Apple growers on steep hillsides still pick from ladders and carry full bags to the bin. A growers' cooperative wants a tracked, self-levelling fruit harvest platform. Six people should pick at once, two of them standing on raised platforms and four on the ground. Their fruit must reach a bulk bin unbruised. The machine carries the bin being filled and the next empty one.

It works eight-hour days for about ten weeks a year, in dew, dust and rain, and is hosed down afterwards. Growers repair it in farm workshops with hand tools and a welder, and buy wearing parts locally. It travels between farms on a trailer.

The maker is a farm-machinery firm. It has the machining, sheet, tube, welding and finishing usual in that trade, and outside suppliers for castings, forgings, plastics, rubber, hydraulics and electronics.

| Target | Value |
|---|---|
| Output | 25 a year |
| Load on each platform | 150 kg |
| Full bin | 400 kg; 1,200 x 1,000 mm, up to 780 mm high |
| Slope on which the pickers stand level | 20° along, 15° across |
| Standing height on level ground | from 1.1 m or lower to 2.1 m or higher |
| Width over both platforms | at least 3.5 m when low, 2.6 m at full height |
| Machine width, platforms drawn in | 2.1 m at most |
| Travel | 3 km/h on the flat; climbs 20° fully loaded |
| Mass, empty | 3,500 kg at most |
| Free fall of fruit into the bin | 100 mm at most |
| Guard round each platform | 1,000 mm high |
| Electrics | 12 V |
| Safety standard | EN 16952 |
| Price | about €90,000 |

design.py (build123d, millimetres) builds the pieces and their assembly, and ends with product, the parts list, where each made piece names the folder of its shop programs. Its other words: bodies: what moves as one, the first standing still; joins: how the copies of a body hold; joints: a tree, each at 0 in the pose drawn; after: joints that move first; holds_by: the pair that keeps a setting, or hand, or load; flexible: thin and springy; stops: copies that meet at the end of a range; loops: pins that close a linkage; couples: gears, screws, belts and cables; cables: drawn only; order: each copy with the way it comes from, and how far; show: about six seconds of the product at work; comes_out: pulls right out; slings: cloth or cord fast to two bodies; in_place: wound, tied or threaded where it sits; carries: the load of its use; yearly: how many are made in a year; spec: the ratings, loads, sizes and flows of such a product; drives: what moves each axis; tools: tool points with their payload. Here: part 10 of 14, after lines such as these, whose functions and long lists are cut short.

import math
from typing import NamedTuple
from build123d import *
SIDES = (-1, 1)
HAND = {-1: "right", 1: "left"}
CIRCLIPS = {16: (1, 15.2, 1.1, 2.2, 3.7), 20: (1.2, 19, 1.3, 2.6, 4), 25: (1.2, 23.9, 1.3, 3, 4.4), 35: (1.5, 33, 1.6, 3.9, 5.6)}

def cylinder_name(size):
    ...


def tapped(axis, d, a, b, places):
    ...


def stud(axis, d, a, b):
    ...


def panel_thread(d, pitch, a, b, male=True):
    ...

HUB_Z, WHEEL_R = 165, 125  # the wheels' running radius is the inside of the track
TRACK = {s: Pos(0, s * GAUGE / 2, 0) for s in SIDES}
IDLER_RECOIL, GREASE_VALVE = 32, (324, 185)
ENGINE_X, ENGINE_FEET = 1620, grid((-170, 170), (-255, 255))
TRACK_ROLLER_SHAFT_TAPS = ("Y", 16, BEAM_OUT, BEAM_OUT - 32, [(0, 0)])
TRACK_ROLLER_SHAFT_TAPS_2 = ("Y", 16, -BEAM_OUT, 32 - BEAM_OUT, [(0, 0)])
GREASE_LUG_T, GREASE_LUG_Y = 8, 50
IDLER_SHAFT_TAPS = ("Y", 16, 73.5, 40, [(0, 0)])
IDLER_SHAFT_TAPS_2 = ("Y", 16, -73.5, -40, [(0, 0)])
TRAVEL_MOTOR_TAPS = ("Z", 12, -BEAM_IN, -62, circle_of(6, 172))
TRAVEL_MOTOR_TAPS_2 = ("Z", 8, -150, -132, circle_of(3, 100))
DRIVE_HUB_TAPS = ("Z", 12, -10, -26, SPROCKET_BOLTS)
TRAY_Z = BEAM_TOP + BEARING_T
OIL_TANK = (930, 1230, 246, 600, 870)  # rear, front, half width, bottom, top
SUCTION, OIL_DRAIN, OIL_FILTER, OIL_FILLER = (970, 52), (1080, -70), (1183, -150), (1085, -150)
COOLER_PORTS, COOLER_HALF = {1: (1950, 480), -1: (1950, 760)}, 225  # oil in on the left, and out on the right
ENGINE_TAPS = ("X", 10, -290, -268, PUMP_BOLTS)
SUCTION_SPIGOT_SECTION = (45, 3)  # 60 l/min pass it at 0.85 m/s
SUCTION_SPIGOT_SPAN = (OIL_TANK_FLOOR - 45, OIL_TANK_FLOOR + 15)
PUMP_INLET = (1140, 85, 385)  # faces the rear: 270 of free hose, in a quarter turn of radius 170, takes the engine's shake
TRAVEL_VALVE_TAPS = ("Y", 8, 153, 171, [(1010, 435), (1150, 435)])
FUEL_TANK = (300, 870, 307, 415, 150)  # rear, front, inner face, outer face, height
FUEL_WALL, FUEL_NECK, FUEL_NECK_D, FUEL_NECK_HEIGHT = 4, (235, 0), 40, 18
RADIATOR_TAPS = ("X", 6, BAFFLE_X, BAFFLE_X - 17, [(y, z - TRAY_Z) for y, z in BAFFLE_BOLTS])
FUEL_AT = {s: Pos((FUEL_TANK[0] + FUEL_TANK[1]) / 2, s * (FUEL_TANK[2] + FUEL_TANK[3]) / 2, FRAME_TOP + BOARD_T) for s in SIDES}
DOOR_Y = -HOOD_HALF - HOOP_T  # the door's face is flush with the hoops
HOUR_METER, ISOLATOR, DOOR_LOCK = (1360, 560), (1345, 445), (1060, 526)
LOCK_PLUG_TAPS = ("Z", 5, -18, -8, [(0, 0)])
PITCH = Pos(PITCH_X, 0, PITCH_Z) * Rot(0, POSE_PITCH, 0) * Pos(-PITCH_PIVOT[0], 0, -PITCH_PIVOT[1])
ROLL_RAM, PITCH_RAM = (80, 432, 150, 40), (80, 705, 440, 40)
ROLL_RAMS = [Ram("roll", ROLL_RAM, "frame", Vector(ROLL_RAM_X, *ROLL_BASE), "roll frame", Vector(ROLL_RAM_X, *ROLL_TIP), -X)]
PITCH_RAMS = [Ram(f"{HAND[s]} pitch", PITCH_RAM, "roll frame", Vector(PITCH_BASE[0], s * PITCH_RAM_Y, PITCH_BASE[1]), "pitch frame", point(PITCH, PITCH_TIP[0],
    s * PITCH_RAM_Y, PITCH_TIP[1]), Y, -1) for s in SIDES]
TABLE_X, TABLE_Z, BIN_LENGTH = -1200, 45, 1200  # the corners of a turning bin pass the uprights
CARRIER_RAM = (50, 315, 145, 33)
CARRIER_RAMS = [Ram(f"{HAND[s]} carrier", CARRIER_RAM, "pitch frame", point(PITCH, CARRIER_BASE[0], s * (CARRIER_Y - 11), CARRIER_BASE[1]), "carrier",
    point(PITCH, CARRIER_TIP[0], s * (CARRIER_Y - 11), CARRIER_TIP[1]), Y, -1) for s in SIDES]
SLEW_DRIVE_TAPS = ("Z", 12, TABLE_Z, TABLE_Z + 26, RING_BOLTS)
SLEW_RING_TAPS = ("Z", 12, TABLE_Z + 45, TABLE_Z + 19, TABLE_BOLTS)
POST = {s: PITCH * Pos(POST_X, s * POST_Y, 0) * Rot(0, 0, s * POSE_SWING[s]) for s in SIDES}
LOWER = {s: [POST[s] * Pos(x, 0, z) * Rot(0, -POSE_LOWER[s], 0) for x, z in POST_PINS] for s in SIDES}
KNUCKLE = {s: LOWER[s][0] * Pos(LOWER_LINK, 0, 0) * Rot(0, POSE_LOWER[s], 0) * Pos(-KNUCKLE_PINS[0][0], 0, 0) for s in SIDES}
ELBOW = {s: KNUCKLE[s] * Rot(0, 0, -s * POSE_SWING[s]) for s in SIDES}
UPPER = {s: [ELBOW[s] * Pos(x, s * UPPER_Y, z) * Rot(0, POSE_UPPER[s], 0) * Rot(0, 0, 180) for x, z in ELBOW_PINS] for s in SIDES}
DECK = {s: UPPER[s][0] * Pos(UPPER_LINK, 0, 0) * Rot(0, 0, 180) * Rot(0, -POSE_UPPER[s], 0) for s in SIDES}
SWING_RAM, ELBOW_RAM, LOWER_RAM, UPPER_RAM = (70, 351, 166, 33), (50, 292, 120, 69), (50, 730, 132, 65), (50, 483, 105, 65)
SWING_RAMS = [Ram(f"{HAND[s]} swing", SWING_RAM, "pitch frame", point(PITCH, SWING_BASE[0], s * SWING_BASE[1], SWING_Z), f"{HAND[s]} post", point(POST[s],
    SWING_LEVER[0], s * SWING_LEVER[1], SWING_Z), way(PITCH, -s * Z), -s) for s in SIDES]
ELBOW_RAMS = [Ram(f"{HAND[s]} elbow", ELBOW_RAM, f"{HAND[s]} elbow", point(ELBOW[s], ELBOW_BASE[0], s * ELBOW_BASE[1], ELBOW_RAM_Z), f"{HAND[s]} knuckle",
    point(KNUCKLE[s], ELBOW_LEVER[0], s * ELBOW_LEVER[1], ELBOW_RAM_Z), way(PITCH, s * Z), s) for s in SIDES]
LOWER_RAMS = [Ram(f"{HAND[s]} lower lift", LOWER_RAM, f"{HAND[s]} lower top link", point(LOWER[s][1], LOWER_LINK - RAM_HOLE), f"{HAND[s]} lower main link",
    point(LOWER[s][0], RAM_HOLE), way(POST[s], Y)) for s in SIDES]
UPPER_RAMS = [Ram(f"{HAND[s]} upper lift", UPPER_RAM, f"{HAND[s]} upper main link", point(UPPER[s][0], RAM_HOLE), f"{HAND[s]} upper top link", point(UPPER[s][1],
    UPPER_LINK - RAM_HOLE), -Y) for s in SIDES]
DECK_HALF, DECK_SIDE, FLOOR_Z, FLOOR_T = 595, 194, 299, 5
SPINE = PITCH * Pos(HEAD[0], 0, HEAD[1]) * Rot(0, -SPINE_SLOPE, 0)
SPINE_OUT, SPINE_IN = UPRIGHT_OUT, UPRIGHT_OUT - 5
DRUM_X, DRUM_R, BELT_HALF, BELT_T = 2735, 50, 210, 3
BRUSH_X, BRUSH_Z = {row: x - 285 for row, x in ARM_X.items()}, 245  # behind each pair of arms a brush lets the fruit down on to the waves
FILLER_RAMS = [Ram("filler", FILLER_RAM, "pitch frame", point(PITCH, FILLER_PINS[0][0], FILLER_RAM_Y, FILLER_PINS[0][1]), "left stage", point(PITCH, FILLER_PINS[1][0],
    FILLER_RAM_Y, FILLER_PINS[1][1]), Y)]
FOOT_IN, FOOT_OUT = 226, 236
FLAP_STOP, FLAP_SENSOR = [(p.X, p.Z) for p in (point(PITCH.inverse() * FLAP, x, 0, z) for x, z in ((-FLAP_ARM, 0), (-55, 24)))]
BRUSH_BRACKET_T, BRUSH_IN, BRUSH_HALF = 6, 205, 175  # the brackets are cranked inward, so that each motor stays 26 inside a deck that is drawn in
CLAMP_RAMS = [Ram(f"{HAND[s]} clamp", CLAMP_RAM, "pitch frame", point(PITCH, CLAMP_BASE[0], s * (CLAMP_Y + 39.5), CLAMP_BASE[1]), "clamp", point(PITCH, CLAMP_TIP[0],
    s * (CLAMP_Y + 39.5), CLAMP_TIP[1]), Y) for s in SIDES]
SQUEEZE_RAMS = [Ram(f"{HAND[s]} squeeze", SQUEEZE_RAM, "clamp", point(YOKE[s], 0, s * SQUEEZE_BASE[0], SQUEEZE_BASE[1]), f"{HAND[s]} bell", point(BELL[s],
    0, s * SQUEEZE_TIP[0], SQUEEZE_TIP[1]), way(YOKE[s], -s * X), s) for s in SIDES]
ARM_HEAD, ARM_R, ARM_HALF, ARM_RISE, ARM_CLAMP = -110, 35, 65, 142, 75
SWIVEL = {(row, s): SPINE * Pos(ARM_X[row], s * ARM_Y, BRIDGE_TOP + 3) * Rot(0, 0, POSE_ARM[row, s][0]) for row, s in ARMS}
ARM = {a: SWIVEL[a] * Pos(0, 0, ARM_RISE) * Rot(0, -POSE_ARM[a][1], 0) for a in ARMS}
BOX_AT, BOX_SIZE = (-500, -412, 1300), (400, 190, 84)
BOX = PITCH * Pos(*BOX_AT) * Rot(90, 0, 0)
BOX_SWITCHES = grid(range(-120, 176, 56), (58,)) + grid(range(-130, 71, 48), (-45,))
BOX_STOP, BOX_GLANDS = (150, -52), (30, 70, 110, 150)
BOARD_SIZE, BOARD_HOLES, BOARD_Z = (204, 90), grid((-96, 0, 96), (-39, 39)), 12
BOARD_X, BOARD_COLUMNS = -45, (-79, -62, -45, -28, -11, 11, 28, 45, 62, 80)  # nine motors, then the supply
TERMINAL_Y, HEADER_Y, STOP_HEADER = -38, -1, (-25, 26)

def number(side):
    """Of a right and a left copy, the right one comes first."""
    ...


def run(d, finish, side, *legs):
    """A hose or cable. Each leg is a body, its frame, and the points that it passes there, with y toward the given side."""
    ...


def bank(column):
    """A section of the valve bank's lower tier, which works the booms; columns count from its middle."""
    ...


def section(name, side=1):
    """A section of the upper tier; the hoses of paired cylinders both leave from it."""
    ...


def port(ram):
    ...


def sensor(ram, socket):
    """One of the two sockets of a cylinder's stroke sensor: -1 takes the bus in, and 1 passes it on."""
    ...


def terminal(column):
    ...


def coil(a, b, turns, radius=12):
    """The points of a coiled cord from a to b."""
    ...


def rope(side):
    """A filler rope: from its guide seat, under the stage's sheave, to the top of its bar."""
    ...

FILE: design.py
# Supply rails and drivers
# Oil, 220 bar, 2 x 18 l/min: pumps 1 and 2, travel valve, a twin hose with brake pilot to each travel motor.
# Oil, 180 bar, 24 l/min: pumps 3 and 4, valve bank with dump valve, a twin hose to each cylinder and to the slew and belt motors.
# The bank has 16 sections: swing, elbow and both lifts of each boom below; roll, pitch, carrier, slew, clamp, squeeze, filler and belt above. Paired cylinders share a section.
# Port relief valves hold the filler, clamp, squeeze and belt sections to 70 bar.
# Return, 60 l/min: the bank's oil joins the travel motors' in the travel valve's tank gallery, and all of it passes the cooler and the filter.
# 12 V, 250 A: battery, isolator, starter; the 40 A alternator charges it, and the frame is the return.
# 12 V, 35 A: starter terminal, 50 A main fuse, the controller's fuse box. Its 2 A outputs work the valve coils; CAN and 12 V go to both consoles and the inclinometer.
# CAN and 12 V also run from one stroke sensor to the next: swing, lower lift, elbow and upper lift of each boom; both pitch cylinders and roll; clamp and filler.
# 12 V, 25 A: safety relay to the driver board, whose nine fused MOSFET stages (3.3 A rated, 10 A peak; a brush takes 1.5 A) each feed one gear motor, chosen by the lid's switches.
# The level sensor, through its coiled cord and the lid's last switch, and the lid's other switch reach the controller by the signal cores of the board's supply cable.
# The three stop buttons lie in series with the safety relay: it drops the dump valve, the travel valve and the board's supply, so the brakes close and the cylinders hold.
GROUND = Pos()
CORD = coil((-890, -305, 1070), (-905, -305, 400), 20)  # inside the walls of a turning bin
CABLES = [
    # Tank to pumps
    run(SUCTION_SPIGOT_SECTION[0] + 10, "black rubber", 1, ("frame", GROUND, (*SUCTION, SUCTION_SPIGOT_SPAN[0]), (1020, 68, 435), PUMP_INLET)),
    # Pumps to the travel valve
    run(16, "black rubber", 1, ("frame", GROUND, (1282, 43, 440), (1249, 146, 440), (1170, 186, 440))),
    run(16, "black rubber", 1, ("frame", GROUND, (1214, 0, 388), (1236, 47, 318), (1269, 132, 340), (1235, 182, 387), (1170, 198, 405))),
    # Travel valve to the travel motors
    run(16, "black rubber", 1, ("frame", GROUND, (1170, 186, 472), (1299, 192, 447), (1384, 211, 372), (1345, 252, 289), (1259, 294, 281), (1149, 320, 283),
        (800, 319, 270), (420, 316, 271), (300, 325, 272), (245, 345, 245), (222, 385, 213), (170, 410, 208), (49.5, 410, HUB_Z + 49.5))),
    run(16, "black rubber", 1, ("frame", GROUND, (1170, 170, 395), (1291, 129, 370), (1342, 20, 312), (1369, -128, 292), (1338, -243, 288), (1261, -300, 285),
        (1149, -322, 283), (800, -318, 270), (420, -316, 271), (300, -325, 272), (245, -345, 245), (222, -385, 213), (170, -410, 208), (49.5, -410, HUB_Z + 49.5))),
    # Pumps to the valve bank, and back to the travel valve's tank gallery; a loop behind the gooseneck gives the slack for pitching
    run(20, "black rubber", 1, ("frame", GROUND, (1146, -43, 440), (1184, -117, 482), (1270, -101, 575), (1297, -33, 760), (1304, -23, 916)), ("roll frame",
        GROUND, (1294, -24, 1049), (1212, -24, 1118), (1049, -24, 1101), (891, -24, 1086), (769, -24, 1061), (669, -24, 982), (635, -24, 800), (561, -24, 649),
        (416, -24, 660)), ("pitch frame", PITCH, (-10, -35, 439), (-44, -48, 681), (-86, -96, 889), (-169, -181, 923), (-230, -218, 831), (-250, -132, 770))),
    run(20, "black rubber", 1, ("frame", GROUND, (1080, 215, 460), (1100, 262, 480), (1190, 262, 530), (1270, 190, 600), (1285, 60, 740), (1275, 18, 916)),
        ("roll frame", GROUND, (1285, 16, 1045), (1214, 25, 1119),
        (1049, 24, 1100), (891, 24, 1086), (769, 24, 1061), (668, 24, 982), (635, 24, 800), (561, 24, 649), (417, 24, 660)), ("pitch frame", PITCH, (-10, 35, 439),
        (-44, 48, 681), (-86, 98, 890), (-170, 182, 921), (-230, 217, 830), (-250, 132, 770))),
    # Travel valve to the cooler, and cooler to the filter
    run(28, "black rubber", 1, ("frame", GROUND, (1080, 215, 410), (1110, 262, 415), (1220, 262, 440), (1450, 255, 460), (1800, 255, 470), (1915, 258, 478),
        (COOLER_PORTS[1][0], COOLER_HALF, COOLER_PORTS[1][1]))),
    run(28, "black rubber", -1, ("frame", GROUND, (COOLER_PORTS[-1][0], COOLER_HALF, COOLER_PORTS[-1][1]), (1915, 255, 762), (1800, 255, 770), (1480, 250, 800),
        (1350, 215, 860), (1285, 160, 890), (OIL_FILTER[0] + 44, -OIL_FILTER[1], OIL_TANK[4] + 24))),
    # Engine to the radiator and back
    run(30, "black rubber", 1, ("frame", GROUND, (ENGINE_X + 190, -60, 715), (1845, -66, 745), (1880, -80, 788), (1925, -95, 794))),
    run(30, "black rubber", 1, ("frame", GROUND, (1925, -130, 300), (1880, -125, 325), (1855, -105, 375), (ENGINE_X + 200, -90, 400))),
    # Each grease valve to its track tensioner
    *[run(8, "black rubber", s, ("frame", TRACK[s], (GREASE_VALVE[0], GREASE_LUG_Y + GREASE_LUG_T / 2 - 20, GREASE_VALVE[1]), (345, 6, 186), (420, 0, 188), (1000, 0, 188),
        (1115, 0, 185))) for s in SIDES],
    # Valve bank through the boom to the lower lift, elbow and upper lift cylinders
    *[run(14, "black rubber", s, bank(3), ("pitch frame", PITCH, (-370, 108, 675), (-308, 95, 517), (-176, 107, 398), (-75, 194, 344), (-65, 281, 273),
        (-101, 360, 130)), (f"{HAND[s]} post", POST[s], (83, -64, 10)), (f"{HAND[s]} lower main link", LOWER[s][0], (-12, -7, -60), (131, -10, -52), (528, -17, -56),
        (895, -6, -66), (985, -44, -72), (1014, -96, -31), (979, -93, 26)), port(LOWER_RAMS[number(s) - 1])) for s in SIDES],
    *[run(14, "black rubber", s, bank(1), ("pitch frame", PITCH, (-384, 58, 680), (-324, 100, 516), (-179, 106, 379), (-58, 193, 334), (-43, 298, 265),
        (-87, 357, 129)), (f"{HAND[s]} post", POST[s], (97, -91, -18)), (f"{HAND[s]} lower main link", LOWER[s][0], (13, -29, -99), (129, -12, -72), (536, -11, -70),
        (920, 5, -73), (1000, -48, -84), (1037, -98, -36)), (f"{HAND[s]} knuckle", KNUCKLE[s], (-140, -119, 85), (-120, -90, 226)), (f"{HAND[s]} elbow", ELBOW[s],
        (-172, -60, 273), (-262, -17, 248)), port(ELBOW_RAMS[number(s) - 1])) for s in SIDES],
    *[run(14, "black rubber", s, bank(2), ("pitch frame", PITCH, (-380, 82, 680), (-349, 91, 518), (-166, 86, 365), (-66, 169, 323), (-50, 271, 255),
        (-84, 347, 96)), (f"{HAND[s]} post", POST[s], (98, -47, -47)), (f"{HAND[s]} lower main link", LOWER[s][0], (22, -5, -97), (146, 11, -68), (520, 4, -67),
        (927, 16, -68), (990, -27, -96), (1066, -166, -36)), (f"{HAND[s]} knuckle", KNUCKLE[s], (-152, -68, 102), (-119, -109, 240)), (f"{HAND[s]} elbow", ELBOW[s],
        (90, -75, 240), (120, 55, 236), (62, 205, 220), (-91, 256, 175)), (f"{HAND[s]} upper main link", UPPER[s][0], (87, -119, 88), (162, -39, 64)),
        port(UPPER_RAMS[number(s) - 1])) for s in SIDES],
    # Controller through the boom to each console
    *[run(8, "black rubber", s, ("pitch frame", PITCH, (-160, 36, 672), (-124, 50, 633), (-91, 76, 543), (-74, 120, 401), (-60, 191, 348), (-41, 290, 257),
        (-72, 370, 106)), (f"{HAND[s]} post", POST[s], (105, -61, -1)), (f"{HAND[s]} lower main link", LOWER[s][0], (10, -10, -69), (130, 12, -53), (530, 12, -53),
        (900, 13, -53), (968, -26, -60), (1054, -90, -53)), (f"{HAND[s]} knuckle", KNUCKLE[s], (-133, -106, 89), (-100, -100, 217)), (f"{HAND[s]} elbow", ELBOW[s],
        (88, -73, 224), (118, 55, 222), (60, 203, 205), (-40, 246, 175), (-131, 239, 140)), (f"{HAND[s]} upper main link", UPPER[s][0], (70, -74, 1), (221, -51, -15), (620, -51, -15), (740, -78, -20)),
        (f"{HAND[s]} deck", DECK[s], (-90, 85, 40), (-145, 40, 190), (-135, -150, 320), (-122, -235, 480), (-122, -236, 951), (-170, -124, 1066),
        (-189, -50, FLOOR_Z + 882))) for s in SIDES],
    # Controller to the stroke sensors of each boom, one after the other
    *[run(5, "black rubber", s, ("pitch frame", PITCH, (-150, 26, 672), (-172, 28, 655), (-225, 28, 652), (-262, 26, 600), (-326, 16, 396), (-370, 44, 180)),
        sensor(SWING_RAMS[number(s) - 1], -1)) for s in SIDES],
    *[run(5, "black rubber", s, sensor(SWING_RAMS[number(s) - 1], 1), ("pitch frame", PITCH, (-338, 82, 178), (-203, 101, 322), (-75, 190, 315), (-64, 287, 237), (-105, 355, 114)),
        (f"{HAND[s]} post", POST[s], (97, -73, -27)), (f"{HAND[s]} lower main link", LOWER[s][0], (15, -15, -86), (138, 17, -59), (533, 18, -60), (903, -11, -52), (981, -52, -52),
        (982, -97, -8), (947, -76, 27)), sensor(LOWER_RAMS[number(s) - 1], -1)) for s in SIDES],
    *[run(5, "black rubber", s, sensor(LOWER_RAMS[number(s) - 1], 1), (f"{HAND[s]} lower main link", LOWER[s][0], (937, -92, 26), (1011, -120, 18)),
        (f"{HAND[s]} knuckle", KNUCKLE[s], (-141, -133, 95), (-128, -116, 238)), (f"{HAND[s]} elbow", ELBOW[s], (-170, -72, 266), (-224, -20, 248)),
        sensor(ELBOW_RAMS[number(s) - 1], -1)) for s in SIDES],
    *[run(5, "black rubber", s, sensor(ELBOW_RAMS[number(s) - 1], 1), (f"{HAND[s]} elbow", ELBOW[s], (-215, -25, 236), (-110, -125, 252), (92, -78, 254),
        (122, 57, 250), (64, 208, 233), (-105, 260, 185)),
        (f"{HAND[s]} upper main link", UPPER[s][0], (110, -124, 92), (210, -49, 76)), sensor(UPPER_RAMS[number(s) - 1], -1)) for s in SIDES],
    # Controller to the stroke sensors of the pitch and roll cylinders, of the clamp and of the filler
    *[run(5, "black rubber", s, ("pitch frame", PITCH, (-170, 10, 672), (-188, 8, 656), (-228, 6, 650), (-262, 10, 590), (-325, 19, 430), (-285, 38, 180), (-111, 56, 170)), ("roll frame", GROUND, (326, 68, 700),
        (440, 70, 650), (492, 92, 530), (530, 122, 490)), sensor(PITCH_RAMS[number(s) - 1], -1)) for s in SIDES],
    run(5, "black rubber", 1, sensor(PITCH_RAMS[1], 1), ("roll frame", GROUND, (560, 120, 500), (670, 95, 480), (745, 112, 465)), sensor(ROLL_RAMS[0], -1)),
    *[run(5, "black rubber", s, ("pitch frame", PITCH, (-152, 44, 672), (-115, 70, 660), (-85, 150, 740), (-110, 265, 830), (-260, 320, 890), (-460, 320, 905), (-640, 392, 990),
        (-685, 395, 1110)), sensor(CLAMP_RAMS[number(s) - 1], -1)) for s in SIDES],
    run(5, "black rubber", 1, sensor(CLAMP_RAMS[1], 1), ("pitch frame", PITCH, (-715, 370, 1118), (-787, 312, 1092), (-832, 292, 1195), (-850, 282, 1272)),
        sensor(FILLER_RAMS[0], -1)),
    # Valve bank to the swing, carrier, pitch, clamp and squeeze cylinders. Behind the bank all hoses are tied in one bundle, outside the corners of a turning bin
    *[run(14, "black rubber", s, bank(0), ("pitch frame", PITCH, (-376, 23, 678), (-357, 69, 420), (-383, 59, 168)), port(SWING_RAMS[number(s) - 1])) for s in SIDES],
    *[run(14, "black rubber", s, section("carrier", s), ("pitch frame", PITCH, *bend, (-185, 63, 441), (-143, 121, 423)), port(CARRIER_RAMS[number(s) - 1]))
        for s, bend in zip(SIDES, ([(-367, 58, 769), (-385, 41, 675), (-327, 70, 502)], [(-366, -25, 756), (-353, 32, 628), (-299, 62, 506)]))],
    # The hoses to the pitch and roll cylinders hang in an S, which straightens as the frame pitches back
    run(16, "black rubber", -1, section("pitch", -1), ("pitch frame", PITCH, (-381, 19, 757), (-359, 41, 643), (-346, 32, 348), (-313, 41, 138), (-129, 84, 154)),
        ("roll frame", GROUND, (239, 85, 527), (396, 82, 598), (494, 107, 494), (544, 129, 466)), port(PITCH_RAMS[0])),
    run(16, "black rubber", 1, section("pitch"), ("pitch frame", PITCH, (-372, 30, 734), (-386, 52, 616), (-375, 51, 349), (-321, 50, 131), (-137, 81, 149)),
        ("roll frame", GROUND, (234, 90, 524), (394, 82, 605), (495, 102, 490), (544, 129, 466)), port(PITCH_RAMS[1])),
    *[run(12, "black rubber", s, section("clamp", s), ("pitch frame", PITCH, *bend, (-625, 380, 984), (-654, 385, 1094)), port(CLAMP_RAMS[number(s) - 1]))
        for s, bend in zip(SIDES, ([(-352, 157, 866), (-452, 272, 884)], [(-373, 83, 863), (-439, 259, 876)]))],
    *[run(10, "black rubber", s, section("squeeze", s), ("pitch frame", PITCH, *bend, (-677, 383, 1025), (-748, 404, 1198)), ("clamp",
        PITCH, (-850, 385, 1402), (-1049, 326, 1533), (-1186, 284, 1501)), port(SQUEEZE_RAMS[number(s) - 1]))
        for s, bend in zip(SIDES, ([(-384, 26, 858), (-447, 286, 907)], [(-387, 89, 861), (-422, 297, 922)]))],
    # Valve bank to the roll cylinder, the slew motor, the filler cylinder and the belt motor
    run(16, "black rubber", 1, section("roll"), ("pitch frame", PITCH, (-379, 17, 748), (-373, -6, 607), (-375, 2, 350), (-315, -12, 153), (-122, -18, 152)), ("roll frame",
        GROUND, (230, -40, 513), (387, -67, 568), (486, -37, 471), (563, 12, 451), (671, 76, 462), (748, 107, 428)), port(ROLL_RAMS[0])),
    run(14, "black rubber", -1, section("slew", -1), ("pitch frame", PITCH, (-378, 94, 750), (-385, 120, 620), (-371, 115, 486), (-321, 98, 298), (-376, 11, 142), (-352, 2, 9)), ("carrier",
        PITCH, (-384, -7, -77), (-483, -40, -85), (-682, -79, -19), (TABLE_X + 255, -90, 0))),
    run(10, "black rubber", 1, section("filler"), ("pitch frame", PITCH, (-388, 115, 855), (-495, 274, 953), (-699, 299, 1053), (-795, 292, 1184), (-832, 283, 1298)),
        port(FILLER_RAMS[0])),
    run(20, "black rubber", 1, section("belt"), ("pitch frame", PITCH, (-393, 182, 821), (-347, 299, 873), (-238, 296, 1027)), ("pitch frame", SPINE, (981, 275, -81),
        (1600, 273, -80), (2300, 273, -81), (2560, 282, -122), (2685, 302, -123), (DRUM_X, SPINE_OUT + 50, -52))),
    # Battery, isolator, starter and earth; engine monitor
    run(10, "red rubber", 1, ("frame", GROUND, (1085, -130, 460), (1144, -137, 506), (1249, -147, 425), (1320, -194, 437)), ("door", GROUND, (ISOLATOR[0],
        DOOR_Y + 40, ISOLATOR[1]))),
    run(10, "red rubber", 1, ("door", GROUND, (ISOLATOR[0] + 11, DOOR_Y + 30, ISOLATOR[1])), ("frame", GROUND, (1395, -251, 449), (1415, -185, 464),
        (ENGINE_X - 160, -160, 470))),
    run(10, "black rubber", 1, ("frame", GROUND, (965, -130, 460), (929, -48, 502), (927, -49, 392), (930, -60, TRAY_Z))),
    run(5, "black rubber", 1, ("door", GROUND, (HOUR_METER[0], DOOR_Y + 45, HOUR_METER[1])), ("frame", GROUND, (1385, -210, 567), (1469, -179, 591), (1500, -120, 600))),
    # Starter terminal through the main fuse to the controller; controller to the travel valve, the valve bank and the inclinometer
    run(8, "red rubber", 1, ("frame", GROUND, (ENGINE_X - 160, -160, 455), (1394, -168, 429), (1310, -208, 320), (1230, -220, TRAY_Z + 18))),
    run(12, "black rubber", 1, ("frame", GROUND, (1215, -175, TRAY_Z + 30), (1230, -173, 370), (1331, -161, 560), (1330, -29, 762), (1325, -1, 915)), ("roll frame",
        GROUND, (1304, 0, 1051), (1214, 2, 1125), (1048, 0, 1108), (891, 0, 1095), (769, 0, 1068), (668, 0, 983), (635, 0, 800), (564, 0, 602), (413, 0, 608)),
        ("pitch frame", PITCH, (-36, -1, 380), (-67, -8, 582), (-118, -7, 630), (-160, 0, 672))),
    run(6, "black rubber", 1, ("frame", GROUND, (1120, 186, 560), (1151, 176, 593), (1286, 132, 587), (1324, 28, 797), (1326, 21, 917)), ("roll frame",
        GROUND, (1302, 40, 1050), (1213, 46, 1123), (1048, 44, 1106), (891, 44, 1093), (769, 44, 1066), (668, 46, 983), (635, 46, 799), (564, 46, 602), (413, 46, 608)),
        ("pitch frame", PITCH, (-44, 40, 380), (-81, 20, 573), (-108, 18, 611), (-160, 18, 672))),
    run(10, "black rubber", 1, ("pitch frame", PITCH, (-160, -18, 672), (-186, -22, 659), (-211, -19, 655), (-235, -16, 665))),
    run(5, "black rubber", 1, ("pitch frame", PITCH, (-170, 48, 672), (-167, 106, 659), (-171, 169, 683), (-173, 195, 740))),
    # Controller to the driver board
    run(12, "black rubber", 1, terminal(9), ("pitch frame", BOX, (31, -63, 37), (30, -101, 40), (30, -134, 40)), ("pitch frame", PITCH, (-471, -458, 1048),
        (-336, -354, 960), (-158, -309, 881), (-73, -236, 802), (-63, -109, 747), (-89, -50, 670), (-160, -48, 672))),
    # Driver board to the gear motors of the arms and of the brushes
    run(6, "black rubber", 1, terminal(0), ("pitch frame", BOX, (-88, -46, 22), (-70, -46, 25), (41, -41, 34), (67, -78, 38), (67, -105, 38), (67, -132, 38)),
        ("pitch frame", PITCH, (-417, -428, 1062), (-288, -368, 1067)), ("pitch frame", SPINE, (859, -289, -48), (962, -266, 14), (1138, -268, 28), (1211, -271, 115),
        (1218, -216, 191)), ("right rear yoke", SWIVEL["rear", -1], (-40, 85, 30)), ("right rear arm", ARM["rear", -1], (92, 111, -112), (163, 113, -60),
        (ARM_HEAD + 224, 115, 0))),
    run(6, "black rubber", 1, terminal(1), ("pitch frame", BOX, (-69, -36, 28), (-33, -33, 44), (53, -38, 53), (68, -84, 43), (70, -101, 38), (74, -130, 42)),
        ("pitch frame", PITCH, (-387, -440, 1065), (-283, -369, 1063)), ("pitch frame", SPINE, (856, -283, -61), (964, -267, 4), (1502, -266, 7), (1898, -265, 12),
        (1974, -270, 115), (1978, -214, 191)), ("right middle yoke", SWIVEL["middle", -1], (-39, 85, 30)), ("right middle arm", ARM["middle", -1], (91, 111, -111),
        (162, 113, -60), (ARM_HEAD + 224, 115, 0))),
    run(6, "black rubber", 1, terminal(2), ("pitch frame", BOX, (-53, -51, 21), (-21, -58, 27), (47, -53, 43), (70, -78, 43), (70, -105, 43), (70, -132, 43)),
        ("pitch frame", PITCH, (-397, -454, 1049), (-285, -369, 1050)), ("pitch frame", SPINE, (854, -277, -75), (964, -266, -8), (1499, -266, -9), (2100, -265, -10),
        (2568, -266, 5), (2681, -266, 61), (2734, -273, 116)), ("right front yoke", SWIVEL["front", -1], (-14, -103, -7)), ("right front arm", ARM["front", -1],
        (114, -118, -95), (157, -117, -44), (ARM_HEAD + 224, -115, 0))),
    run(6, "black rubber", 1, terminal(3), ("pitch frame", BOX, (-52, -55, 53), (-18, -60, 69), (83, -56, 40), (107, -78, 38), (107, -105, 38), (107, -132, 38)),
        ("pitch frame", PITCH, (-379, -429, 1068), (-260, -368, 1062)), ("pitch frame", SPINE, (839, -250, -190), (850, 0, -200), (866, 240, -190), (944, 275, -49),
        (1057, 268, 9), (1142, 272, 35), (1207, 272, 116), (1219, 217, 189)), ("left rear yoke", SWIVEL["rear", 1], (-40, -85, 30)), ("left rear arm", ARM["rear", 1],
        (92, -111, -112), (164, -113, -61), (ARM_HEAD + 224, -115, 0))),

    run(6, "black rubber", 1, terminal(4), ("pitch frame", BOX, (-22, -57, 42), (8, -60, 54), (84, -33, 42), (110, -83, 41), (111, -100, 42), (113, -130, 37)),
        ("pitch frame", PITCH, (-353, -435, 1064), (-263, -378, 1066)), ("pitch frame", SPINE, (848, -251, -192), (861, 0, -202), (877, 240, -191), (952, 267, -43),
        (1057, 265, 6), (1499, 268, 4), (1896, 270, 10), (1974, 274, 114), (1978, 217, 191)), ("left middle yoke", SWIVEL["middle", 1], (-43, -87, 28)),
        ("left middle arm", ARM["middle", 1], (92, -108, -108), (160, -111, -57), (ARM_HEAD + 224, -115, 0))),
    run(6, "black rubber", 1, terminal(5), ("pitch frame", BOX, (1, -58, 28), (25, -60, 43), (84, -45, 52), (110, -78, 43), (110, -105, 43), (110, -132, 43)),
        ("pitch frame", PITCH, (-361, -455, 1052), (-258, -371, 1047)), ("pitch frame", SPINE, (857, -250, -192), (870, 0, -202), (886, 240, -192), (962, 274, -50),
        (1064, 269, -6), (1500, 265, -7), (2100, 265, -9), (2567, 265, 5), (2681, 269, 64), (2746, 283, 121)), ("left front yoke", SWIVEL["front", 1], (-21, 102, -11)),
        ("left front arm", ARM["front", 1], (112, 118, -98), (157, 117, -46), (ARM_HEAD + 224, 115, 0))),
    run(6, "black rubber", 1, terminal(6), ("pitch frame", BOX, (-6, -62, 18), (40, -71, 19), (100, -64, 20), (138, -56, 28), (147, -78, 38), (147, -105, 38), (147, -132, 38)),
        ("pitch frame", PITCH, (-318, -446, 1064), (-236, -375, 1050)), ("pitch frame", SPINE, (878, -250, -194), (888, 0, -199), (901, 241, -193), (898, 292, -69),
        (789, 293, 63), (724, 270, 184), (BRUSH_X["rear"] - 224, BRUSH_IN + 50, BRUSH_Z))),
    run(6, "black rubber", 1, terminal(7), ("pitch frame", BOX, (10, -58, 18), (45, -63, 21), (100, -56, 21), (143, -50, 28), (153, -78, 38), (153, -105, 38), (153, -132, 38)),
        ("pitch frame", PITCH, (-301, -453, 1061), (-226, -372, 1037)), ("pitch frame", SPINE, (891, -250, -196), (903, -2, -211), (909, 244, -197), (975, 291, -48),
        (1069, 283, -4), (1379, 280, -9), (1480, 280, 80), (1495, 268, 200), (BRUSH_X["middle"] - 224, BRUSH_IN + 50, BRUSH_Z))),
    run(6, "black rubber", 1, terminal(8), ("pitch frame", BOX, (26, -55, 18), (62, -55, 22), (100, -48, 22), (146, -46, 30), (150, -78, 43), (150, -105, 43), (150, -132, 43)),
        ("pitch frame", PITCH, (-296, -445, 1070), (-220, -372, 1045)), ("pitch frame", SPINE, (902, -250, -195), (908, 0, -203), (922, 240, -196), (993, 295, -54),
        (1080, 273, -30), (1602, 266, -23), (2130, 270, -18), (2240, 280, 80), (2270, 268, 200), (BRUSH_X["front"] - 224, BRUSH_IN + 50, BRUSH_Z))),
    # Each fuel tank to the filter on the engine; the leak-off returns to that filter
    run(8, "black rubber", 1, ("frame", FUEL_AT[-1], (24, 0, FUEL_TANK[4] + 12)), ("frame", GROUND, (700, -378, 509), (807, -396, 508), (883, -392, 496), (888, -352, 400),
        (884, -222, 376), (885, -101, 387), (936, -37, 381),
        (1101, -60, 342), (1300, -124, 344), (1440, -141, 345), (ENGINE_X - 90, -145, 345))),
    run(8, "black rubber", 1, ("frame", FUEL_AT[1], (24, 0, FUEL_TANK[4] + 12)), ("frame", GROUND, (699, 377, 508), (809, 393, 507), (880, 393, 496), (889, 352, 401),
        (887, 223, 374), (896, 105, 387), (937, 36, 383),
        (1099, -48, 348), (1300, -116, 354), (1437, -140, 356), (ENGINE_X - 90, -145, 358))),
    # The filler's ropes
    *[rope(s) for s in SIDES],
    # Coiled cord to the level sensor
    run(4, "black rubber", 1, ("pitch frame", BOX, (*BOX_SWITCHES[-1], BOX_SIZE[2] - 26), (75, -35, 34), (125, -48, 28), (146, -78, 40), (146, -132, 40)),
        ("pitch frame", PITCH, (-400, -470, 1040), (-600, -430, 950), (-760, -340, 1040), (-812, -305, 1075), *CORD[:40]),
        ("filler foot", PITCH, *CORD[40:], (-925, -320, 335), (-975, -262, 285), (-1030, -245, 272), (-1110, -246, 268), (-1135, -285, 258),
        (FLAP_SENSOR[0], -FOOT_OUT - 36, FLAP_SENSOR[1]))),
    # The lid's switches (JST XH plugs) and stop button (a latching JST VH plug, which fits no other header) to their headers
    *[run(3, "blue rubber", 1, ("pitch frame", BOX, (BOARD_X + x, HEADER_Y, BOARD_Z + 10), ((BOARD_X + x + u) / 2, v / 2, 44), (u, v, BOX_SIZE[2] - 26)))
      for x, (u, v) in zip(BOARD_COLUMNS[:9], BOX_SWITCHES)],
    *[run(3, "blue rubber", 1, ("pitch frame", BOX, (u, v, BOX_SIZE[2] - 26), ((u + BOX_GLANDS[0]) / 2, -60, 48), (BOX_GLANDS[0],
        -80, 44))) for u, v in BOX_SWITCHES[9:]],
    run(3, "red rubber", 1, ("pitch frame", BOX, (BOARD_X + STOP_HEADER[0], STOP_HEADER[1], BOARD_Z + 10), (-30, 20, 45), (100, -25, 46),
        (BOX_STOP[0] - 7.5, BOX_STOP[1], 50))),
]


product = {
    "name": "Tracked self-levelling fruit harvest platform",
    "yearly": 25,
    "pieces": {
        "Cross member": {"folder": "cross_member", "material": "structural steel S355", "finish": "#1d1e21 paint"},
        "Chassis floor": {"folder": "chassis_floor", "material": "structural steel S355", "finish": "#1d1e21 paint"},
        "Right frame rail": {"folder": "right_frame_rail", "material": "mild steel S235", "finish": "#1d1e21 paint"},
        "Left frame rail": {"folder": "left_frame_rail", "material": "mild steel S235", "finish": "#1d1e21 paint"},
        "Rear bearing plate": {"folder": "rear_bearing_plate", "material": "structural steel S355", "finish": "#1d1e21 paint"},
        "Front bearing plate": {"folder": "front_bearing_plate", "material": "structural steel S355", "finish": "#1d1e21 paint"},
        "Roll anchor": {"folder": "roll_anchor", "material": "structural steel S355", "finish": "#1d1e21 paint"},
        "Engine tray": {"folder": "engine_tray", "material": "structural steel S355", "finish": "#1d1e21 paint"},
        "Bumper": {"folder": "bumper", "material": "structural steel S355", "finish": "#1d1e21 paint"},
        "Inner beam wall": {"folder": "inner_beam_wall", "material": "structural steel S355", "finish": "#1d1e21 paint"},
        "Motor cradle": {"folder": "motor_cradle", "material": "structural steel S355", "finish": "#1d1e21 paint"},
        "Outer beam wall": {"folder": "outer_beam_wall", "material": "structural steel S355", "finish": "#1d1e21 paint"},
        "Beam top": {"folder": "beam_top", "material": "structural steel S355", "finish": "#1d1e21 paint"},
        "Beam bulkhead": {"folder": "beam_bulkhead", "material": "structural steel S355", "finish": "#1d1e21 paint"},
        "Idler guide": {"folder": "idler_guide", "material": "structural steel S355", "finish": "#1d1e21 paint"},
        "Grease lug": {"folder": "grease_lug", "material": "structural steel S355", "finish": "#1d1e21 paint"},
        "Grease valve": {"bought": "track adjuster grease valve M12, with nipple and hose tail", "material": "steel", "finish": "zinc steel", "grams": 50,
            "threads": [stud("Z", 12, 0, -20)]},
        "Bogie boss": {"folder": "bogie_boss", "material": "structural steel S355", "finish": "#1d1e21 paint"},
        "Bush 25x28x40": {"bought": "bush, self-lubricating bronze with graphite plugs, ISO 4379, 25 x 28 x 40", "material": "phosphor bronze", "finish": "bronze"},
        "Roller pad": {"folder": "roller_pad", "material": "structural steel S355", "finish": "#1d1e21 paint"},
        "Track roller shaft": {"bought": "track roller 96 x 198, oil-filled, face seals", "material": "steel", "finish": "blackened steel",
            "grams": 1200, "threads": [*tapped(*TRACK_ROLLER_SHAFT_TAPS), *tapped(*TRACK_ROLLER_SHAFT_TAPS_2)]},
        "Track roller": {"bought": "track roller 96 x 198, oil-filled, face seals", "material": "steel", "finish": "#26262a paint", "grams": 3600},
        "Bolt M16x30": {"bought": "ISO4017 M16x30 10.9", "finish": "zinc steel"},
        "Bogie plate": {"folder": "bogie_plate", "material": "structural steel S355", "finish": "#1d1e21 paint"},
        "Washer M16": {"bought": "ISO7089 M16", "finish": "zinc steel"},
        "Bolt M16x35": {"bought": "ISO4017 M16x35 10.9", "finish": "zinc steel"},
        "Pin 25x224": {"folder": "pin_25x224", "material": "alloy steel 42CrMo4", "finish": "zinc steel"},
        "Circlip 25": {"bought": "shaft circlip DIN 471 %g x %g, groove %g x %g" % (25, *CIRCLIPS[25][:3]), "material": "spring steel",
            "finish": "blackened spring steel", "flexible": True},
        "Track tensioner": {"bought": "grease track tensioner with recoil spring, 12 kN", "material": "steel", "finish": "blackened steel", "grams": 4300},
        "Track tensioner rod": {"bought": "grease track tensioner with recoil spring, 12 kN", "material": "steel", "finish": "chrome", "grams": 900},
        "Idler yoke": {"folder": "idler_yoke", "material": "structural steel S355", "finish": "#1d1e21 paint"},
        "Idler slide": {"folder": "idler_slide", "material": "structural steel S355", "finish": "#1d1e21 paint"},
        "Idler shaft": {"bought": "track idler 250 x 60, oil-filled, face seals", "material": "steel", "finish": "blackened steel",
            "grams": 1500, "threads": [*tapped(*IDLER_SHAFT_TAPS), *tapped(*IDLER_SHAFT_TAPS_2)]},
        "Idler": {"bought": "track idler 250 x 60, oil-filled, face seals", "material": "cast steel", "finish": "#26262a paint", "grams": 11000},
        "Bolt M16x50": {"bought": "ISO4017 M16x50", "finish": "zinc steel"},
        "Travel motor": {"bought": "hydraulic track drive, two-speed piston motor, planetary 40:1, spring brake, 1400 N m", "material": "cast iron",
            "finish": "#26262a paint", "grams": 13000, "threads": [*tapped(*TRAVEL_MOTOR_TAPS), *tapped(*TRAVEL_MOTOR_TAPS_2)]},
        "Drive hub": {"bought": "hydraulic track drive, two-speed piston motor, planetary 40:1, spring brake, 1400 N m", "material": "cast iron",
            "finish": "#26262a paint", "grams": 13000, "threads": [*tapped(*DRIVE_HUB_TAPS)]},
        "Bolt M12x30": {"bought": "ISO4017 M12x30", "finish": "zinc steel"},
        "Sprocket": {"folder": "sprocket", "material": "steel C45", "finish": "#26262a paint"},
        "Cap screw M12x35": {"bought": "ISO4762 M12x35", "finish": "zinc steel"},
        "Motor guard": {"folder": "motor_guard", "material": "structural steel S355", "finish": "#1d1e21 paint"},
        "Bolt M8x20": {"bought": "ISO4017 M8x20", "finish": "zinc steel"},
        "Rubber track": {"bought": "rubber track 250 x 72 x 54, steel cords and cores", "material": "rubber", "finish": "#2b2826 rubber", "grams": 72000},
        "Right running board": {"folder": "right_running_board", "material": "mild steel S235", "finish": "#4b505c paint"},
        "Left running board": {"folder": "left_running_board", "material": "mild steel S235", "finish": "#4b505c paint"},
        "Step": {"folder": "step", "material": "structural steel S355", "finish": "#1d1e21 paint"},
        "Step hanger": {"folder": "step_hanger", "material": "structural steel S355", "finish": "#1d1e21 paint"},
        "Tank cleat": {"folder": "tank_cleat", "material": "mild steel S235", "finish": "#4b505c paint"},
        "Bolt M10x20": {"bought": "ISO4017 M10x20", "finish": "zinc steel"},
        "Foot plate": {"folder": "foot_plate", "material": "mild steel S235", "finish": "#4b505c paint"},
        "Foot plate edge": {"folder": "foot_plate_edge", "material": "structural steel S355", "finish": "#1d1e21 paint"},
        "Foot plate bearer": {"folder": "foot_plate_bearer", "material": "structural steel S355", "finish": "#1d1e21 paint"},
        "Ladder stile": {"folder": "ladder_stile", "material": "structural steel S355", "finish": "#1d1e21 paint"},
        "Ladder rung": {"folder": "ladder_rung", "material": "structural steel S355", "finish": "#1d1e21 paint"},
        "Ladder top rail": {"folder": "ladder_top_rail", "material": "structural steel S355", "finish": "#1d1e21 paint"},
        "Rail cap": {"folder": "rail_cap", "material": "structural steel S355", "finish": "#1d1e21 paint"},
        "Engine": {"bought": "diesel engine, 3 cylinders, 1.1 l, water-cooled, 18.5 kW at 3000 rpm, with 12 V 40 A alternator, starter, fuel pump and filter, air filter, silencer with tail pipe, SAE A pump drive and rubber mounts",
            "material": "cast iron", "finish": "#3c4a63 paint", "grams": 126000, "threads": [*tapped(*ENGINE_TAPS)]},
        "Pump stack": {"bought": "gear pump stack, 2 x 6 cm3 for travel at 220 bar, 4 + 4 cm3 for cylinders and belts, SAE A", "material": "aluminium",
            "finish": "aluminium", "grams": 11000},
        "Cap screw M10x30": {"bought": "ISO4762 M10x30", "finish": "zinc steel"},
        "Radiator": {"bought": "radiator with 6 kW oil cooler, its bypass valve and fan cowl, 400 x 480", "material": "aluminium", "finish": "#1d1e21 paint",
            "grams": 14000, "threads": tapped(*RADIATOR_TAPS)},
        "Radiator baffle": {"folder": "radiator_baffle", "material": "mild steel S235", "finish": "#1d1e21 paint"},
        "Baffle seal": {"folder": "baffle_seal", "material": "foam", "finish": "black rubber"},
        "Battery": {"bought": "starter battery 12 V 44 Ah, 207 x 175 x 190, in its hold-down tray", "material": "PP", "finish": "black plastic", "grams": 12500},
        "Main fuse": {"bought": "covered fuse holder with a 50 A bolt-down fuse, 32 V", "material": "PA6", "finish": "black plastic", "grams": 90},
        "Bolt M8x16": {"bought": "ISO4017 M8x16", "finish": "zinc steel"},
        "Oil tank shell": {"folder": "oil_tank_shell", "material": "structural steel S355", "finish": "#1d1e21 paint"},
        "Oil tank end": {"folder": "oil_tank_end", "material": "structural steel S355", "finish": "#1d1e21 paint"},
        "Oil tank lid": {"folder": "oil_tank_lid", "material": "structural steel S355", "finish": "#1d1e21 paint"},
        "Oil tank stand": {"folder": "oil_tank_stand", "material": "structural steel S355", "finish": "#1d1e21 paint"},
        "Oil tank rib": {"folder": "oil_tank_rib", "material": "structural steel S355", "finish": "#1d1e21 paint"},
        "Oil tank leg": {"folder": "oil_tank_leg", "material": "structural steel S355", "finish": "#1d1e21 paint"},
        "Suction spigot": {"folder": "suction_spigot", "material": "mild steel S235", "finish": "#1d1e21 paint"},
        "Drain boss": {"folder": "drain_boss", "material": "mild steel S235", "finish": "#1d1e21 paint"},
        "Drain plug": {"bought": "hexagon drain plug M16 with captive copper seal", "material": "steel", "finish": "zinc steel", "grams": 55,
            "threads": [stud("Z", 16, 0, -14)]},
        "Return filter": {"bought": "tank-top return filter with breather, 10 micron", "material": "aluminium", "finish": "aluminium", "grams": 1200},
        "Oil filler": {"bought": "tank filler breather with strainer, dipstick and flange gasket", "material": "PA6", "finish": "black plastic", "grams": 220},
        "Bolt M6x16": {"bought": "ISO4017 M6x16", "finish": "zinc steel"},
        "Travel valve": {"bought": "proportional valve bank, 2 sections with two-speed and brake pilot, 12 V", "material": "cast iron",
            "finish": "blackened steel", "grams": 7000, "threads": [*tapped(*TRAVEL_VALVE_TAPS)]},
        "Fuel tank": {"folder": "fuel_tank", "material": "HDPE", "finish": "black plastic", "threads": [{"male": True, "d": FUEL_NECK_D, "pitch": 3,
            "from": [*FUEL_NECK, FUEL_TANK[4] + FUEL_NECK_HEIGHT], "to": [*FUEL_NECK, FUEL_TANK[4] + 4]}]},
        "Fuel cap": {"bought": "screw fuel cap M40 x 3 with NBR gasket, breather and roll-over valve", "material": "PA6", "finish": "black plastic", "grams": 40,
            "threads": [panel_thread(FUEL_NECK_D, 3, 0, -12, male=False)]},
        "Fuel outlet": {"bought": "tank pick-up for 5 mm hose, with dip tube, tap, non-return valve and bush for a 14 mm hole", "material": "rubber NBR",
            "finish": "black rubber", "grams": 40},
        "Tank strap": {"folder": "tank_strap", "material": "structural steel S355", "finish": "#1d1e21 paint"},
        "Rear hood band": {"folder": "rear_hood_band", "material": "mild steel S235", "finish": "#f26a16 paint"},
        "Hood back": {"folder": "hood_back", "material": "mild steel S235", "finish": "#f26a16 paint"},
        "Hood cover": {"folder": "hood_cover", "material": "mild steel S235", "finish": "#f26a16 paint"},
        "Hood hatch": {"folder": "hood_hatch", "material": "mild steel S235", "finish": "#f26a16 paint"},
        "Hose grommet": {"bought": "oval rubber grommet for a 150 x 84 hole, 1.5 mm panel", "material": "rubber EPDM", "finish": "black rubber", "grams": 45},
        "Hood nose": {"folder": "hood_nose", "material": "ASA", "finish": "#f26a16 plastic"},
        "Nose runner": {"folder": "nose_runner", "material": "mild steel S235", "finish": "#1d1e21 paint"},
        "Latch base": {"bought": "over-centre hood latch 120 x 22, sprung lever, 500 N", "material": "steel", "finish": "zinc steel", "grams": 30},
        "Latch lever": {"bought": "over-centre hood latch 120 x 22, sprung lever, 500 N", "material": "steel", "finish": "zinc steel", "grams": 30},
        "Latch keeper": {"bought": "keeper for a hood latch, 40 x 16", "material": "steel", "finish": "zinc steel", "grams": 15},
        "Hood hoop": {"folder": "hood_hoop", "material": "mild steel S235", "finish": "#45474d paint"},
        "Nut M5": {"bought": "ISO7040 M5", "finish": "zinc steel"},
        "Tapping screw 4.8x13": {"bought": "TAPPING 4.8x13", "finish": "zinc steel"},
        "Door": {"folder": "door", "material": "mild steel S235", "finish": "#f26a16 paint"},
        "Hour meter": {"bought": "engine monitor with hour meter, 12 V, 52 mm panel hole", "material": "ABS", "finish": "black plastic",
            "grams": 140, "threads": [panel_thread(52, 1.5, 0, -20)]},
        "Panel nut M52x1.5": {"bought": "panel nut M52 x 1.5", "material": "PA6", "finish": "black plastic", "threads": [panel_thread(52, 1.5, 0, 6, False)]},
        "Battery isolator": {"bought": "battery isolator 12 V 250 A with key", "material": "PA6", "finish": "#c8202a plastic",
            "grams": 130, "threads": [panel_thread(22, 1.5, 0, -16)]},
        "Panel nut M22x1.5": {"bought": "panel nut M22 x 1.5", "material": "PA6", "finish": "black plastic", "threads": [panel_thread(22, 1.5, 0, 6, False)]},
        "Door catch": {"bought": "cam lock 19 x 16, quarter turn, with a square of 7 for its cam", "material": "zinc", "finish": "chrome",
            "grams": 20, "threads": [panel_thread(19, 1, 0, -16)]},
        "Lock plug": {"bought": "cam lock 19 x 16, quarter turn, with a square of 7 for its cam", "material": "zinc", "finish": "chrome",
            "grams": 15, "threads": [*tapped(*LOCK_PLUG_TAPS)]},
        "Door cam": {"bought": "cranked cam for a cam lock, 35 long, square 7, grip 5.3", "material": "steel", "finish": "zinc steel", "grams": 12},
        "Button screw M5x8": {"bought": "ISO7380 M5x8", "finish": "zinc steel"},
        "Panel nut M19x1": {"bought": "panel nut M19 x 1", "material": "brass", "finish": "black plastic", "threads": [panel_thread(19, 1, 0, 6, False)]},
        "Hinge leaf": {"bought": "friction hinge 64 x 56, stainless, 1.5 N m", "material": "stainless steel 304", "finish": "stainless steel", "grams": 45},
        "Hinge flap": {"bought": "friction hinge 64 x 56, stainless, 1.5 N m", "material": "stainless steel 304", "finish": "stainless steel", "grams": 40},
        "Roll beam": {"folder": "roll_beam", "material": "structural steel S355", "finish": "#45474d paint"},
        "Roll beam end": {"folder": "roll_beam_end", "material": "structural steel S355", "finish": "#45474d paint"},
        "Roll boss": {"folder": "roll_boss", "material": "structural steel S355", "finish": "#45474d paint"},
        "Pitch ear": {"folder": "pitch_ear", "material": "structural steel S355", "finish": "#45474d paint"},
        "Ear floor": {"folder": "ear_floor", "material": "structural steel S355", "finish": "#45474d paint"},
        "Ear roof": {"folder": "ear_roof", "material": "structural steel S355", "finish": "#45474d paint"},
        "Pitch tube": {"folder": "pitch_tube", "material": "structural steel S355", "finish": "#45474d paint"},
        "Pitch anchor stub": {"folder": "pitch_anchor_stub", "material": "structural steel S355", "finish": "#45474d paint"},
        "Pitch anchor": {"folder": "pitch_anchor", "material": "structural steel S355", "finish": "#45474d paint"},
        "Hose arm cheek": {"folder": "hose_arm_cheek", "material": "structural steel S355", "finish": "#77797f paint"},
        "Hose arm tie": {"folder": "hose_arm_tie", "material": "structural steel S355", "finish": "#77797f paint"},
        "Hose arm web": {"folder": "hose_arm_web", "material": "structural steel S355", "finish": "#77797f paint"},
        "Roll lug": {"folder": "roll_lug", "material": "structural steel S355", "finish": "#45474d paint"},
        "Flanged bush 40x46x50": {"bought": "flanged bush, self-lubricating bronze with graphite plugs, ISO 4379, 40 x 46 x 50", "material": "phosphor bronze", "finish": "bronze"},
        "Roll shaft": {"folder": "roll_shaft", "material": "steel C45", "finish": "zinc steel"},
        "Shaft cap": {"folder": "shaft_cap", "material": "mild steel S235", "finish": "zinc steel"},
        "Bolt M12x25": {"bought": "ISO4017 M12x25", "finish": "zinc steel"},
        "Roll cylinder barrel": {"bought": cylinder_name(ROLL_RAM), "material": "steel", "finish": "#f26a16 paint"},
        "Roll cylinder rod": {"bought": cylinder_name(ROLL_RAM), "material": "steel", "finish": "chrome"},
        "Pin 35x71": {"folder": "pin_35x71", "material": "alloy steel 42CrMo4", "finish": "zinc steel"},
        "Circlip 35": {"bought": "shaft circlip DIN 471 %g x %g, groove %g x %g" % (35, *CIRCLIPS[35][:3]), "material": "spring steel",
            "finish": "blackened spring steel", "flexible": True},
        "Upright": {"folder": "upright", "material": "structural steel S355", "finish": "#45474d paint"},
        "Frame tie": {"folder": "frame_tie", "material": "structural steel S355", "finish": "#45474d paint"},
        "Valve plate": {"folder": "valve_plate", "material": "structural steel S355", "finish": "#45474d paint"},
        "Pitch lug": {"folder": "pitch_lug", "material": "structural steel S355", "finish": "#45474d paint"},
        "Carrier cylinder lug": {"folder": "carrier_cylinder_lug", "material": "structural steel S355", "finish": "#45474d paint"},
        "Carrier pivot lug": {"folder": "carrier_pivot_lug", "material": "structural steel S355", "finish": "#45474d paint"},
        "Pitch pivot lug": {"folder": "pitch_pivot_lug", "material": "structural steel S355", "finish": "#45474d paint"},
        "Swing anchor": {"folder": "swing_anchor", "material": "structural steel S355", "finish": "#45474d paint"},
        "Lower outrigger": {"folder": "lower_outrigger", "material": "structural steel S355", "finish": "#45474d paint"},
        "Upper outrigger": {"folder": "upper_outrigger", "material": "structural steel S355", "finish": "#45474d paint"},
        "Outrigger web": {"folder": "outrigger_web", "material": "structural steel S355", "finish": "#45474d paint"},
        "Outrigger gusset": {"folder": "outrigger_gusset", "material": "structural steel S355", "finish": "#45474d paint"},
        "Upright rib": {"folder": "upright_rib", "material": "structural steel S355", "finish": "#45474d paint"},
        "Pitch shaft": {"folder": "pitch_shaft", "material": "alloy steel 42CrMo4", "finish": "zinc steel"},
        "Valve bank": {"bought": "proportional valve bank, 16 sections 4/3 with flow regulators, port relief valves and dump valve, 12 V 1.5 A coils, manual lowering",
            "material": "cast iron", "finish": "blackened steel", "grams": 38000},
        "Controller": {"bought": "sealed mobile controller, 12 V, CAN, 36 valve outputs of 2 A, with fuse box and safety relay", "material": "aluminium",
            "finish": "blackened steel", "grams": 1400},
        "Inclinometer": {"bought": "two-axis inclinometer, CAN, 12 V", "material": "PA6", "finish": "#e8c21a plastic", "grams": 120},
        "Cap screw M6x12": {"bought": "ISO4762 M6x12", "finish": "zinc steel"},
        "Pitch cylinder barrel": {"bought": cylinder_name(PITCH_RAM), "material": "steel", "finish": "#f26a16 paint"},
        "Pitch cylinder rod": {"bought": cylinder_name(PITCH_RAM), "material": "steel", "finish": "chrome"},
        "Carrier cheek": {"folder": "carrier_cheek", "material": "structural steel S355", "finish": "#1d1e21 paint"},
        "Carrier sole": {"folder": "carrier_sole", "material": "structural steel S355", "finish": "#1d1e21 paint"},
        "Link boss": {"folder": "link_boss", "material": "structural steel S355", "finish": "#45474d paint"},
        "Carrier tie": {"folder": "carrier_tie", "material": "structural steel S355", "finish": "#1d1e21 paint"},
        "Ring plate": {"folder": "ring_plate", "material": "structural steel S355", "finish": "#1d1e21 paint"},
        "Bush 25x28x84": {"bought": "bush, self-lubricating bronze with graphite plugs, ISO 4379, 25 x 28 x 84", "material": "phosphor bronze", "finish": "bronze"},
        "Slew drive": {"bought": "slew drive, sealed ball ring 300 with worm gearbox 30:1 and orbital motor 50 cm3, 400 N m", "material": "steel",
            "finish": "#1d1e21 paint", "grams": 18000, "threads": [*tapped(*SLEW_DRIVE_TAPS)]},
        "Slew ring": {"bought": "slew drive, sealed ball ring 300 with worm gearbox 30:1 and orbital motor 50 cm3, 400 N m", "material": "steel",
            "finish": "blackened steel", "grams": 5500, "threads": [*tapped(*SLEW_RING_TAPS)]},
        "Bolt M12x35": {"bought": "ISO4017 M12x35", "finish": "zinc steel"},
        "Turntable disc": {"folder": "turntable_disc", "material": "structural steel S355", "finish": "#1d1e21 paint"},
        "Fork tie": {"folder": "fork_tie", "material": "structural steel S355", "finish": "#1d1e21 paint"},
        "Fork": {"folder": "fork", "material": "structural steel S355", "finish": "#1d1e21 paint"},
        "Bin stop": {"folder": "bin_stop", "material": "structural steel S355", "finish": "#1d1e21 paint"},
        "Carrier pin": {"folder": "carrier_pin", "material": "alloy steel 42CrMo4", "finish": "zinc steel"},
        "Pin cap": {"folder": "pin_cap", "material": "mild steel S235", "finish": "zinc steel"},
        "Carrier cylinder barrel": {"bought": cylinder_name(CARRIER_RAM), "material": "steel", "finish": "#f26a16 paint"},
        "Carrier cylinder rod": {"bought": cylinder_name(CARRIER_RAM), "material": "steel", "finish": "chrome"},
        "Pin 25x58": {"folder": "pin_25x58", "material": "alloy steel 42CrMo4", "finish": "zinc steel"},
        "King tube": {"folder": "king_tube", "material": "structural steel S355", "finish": "#77797f paint"},
        "Post cheek": {"folder": "post_cheek", "material": "structural steel S355", "finish": "#77797f paint"},
        "Swing lever": {"folder": "swing_lever", "material": "structural steel S355", "finish": "#77797f paint"},
        "King pin": {"folder": "king_pin", "material": "alloy steel 42CrMo4", "finish": "zinc steel"},
        "Swing cylinder barrel": {"bought": cylinder_name(SWING_RAM), "material": "steel", "finish": "#f26a16 paint"},
        "Swing cylinder rod": {"bought": cylinder_name(SWING_RAM), "material": "steel", "finish": "chrome"},
        "Lower link": {"folder": "lower_link", "material": "structural steel S355", "finish": "#77797f paint"},
        "Hose guard": {"folder": "hose_guard", "material": "structural steel S355", "finish": "#77797f paint"},
        "Closing plate": {"folder": "closing_plate", "material": "structural steel S355", "finish": "#77797f paint"},
        "Knuckle cheek": {"folder": "knuckle_cheek", "material": "structural steel S355", "finish": "#45474d paint"},
        "Knuckle back": {"folder": "knuckle_back", "material": "structural steel S355", "finish": "#45474d paint"},
        "Knuckle foot": {"folder": "knuckle_foot", "material": "structural steel S355", "finish": "#45474d paint"},
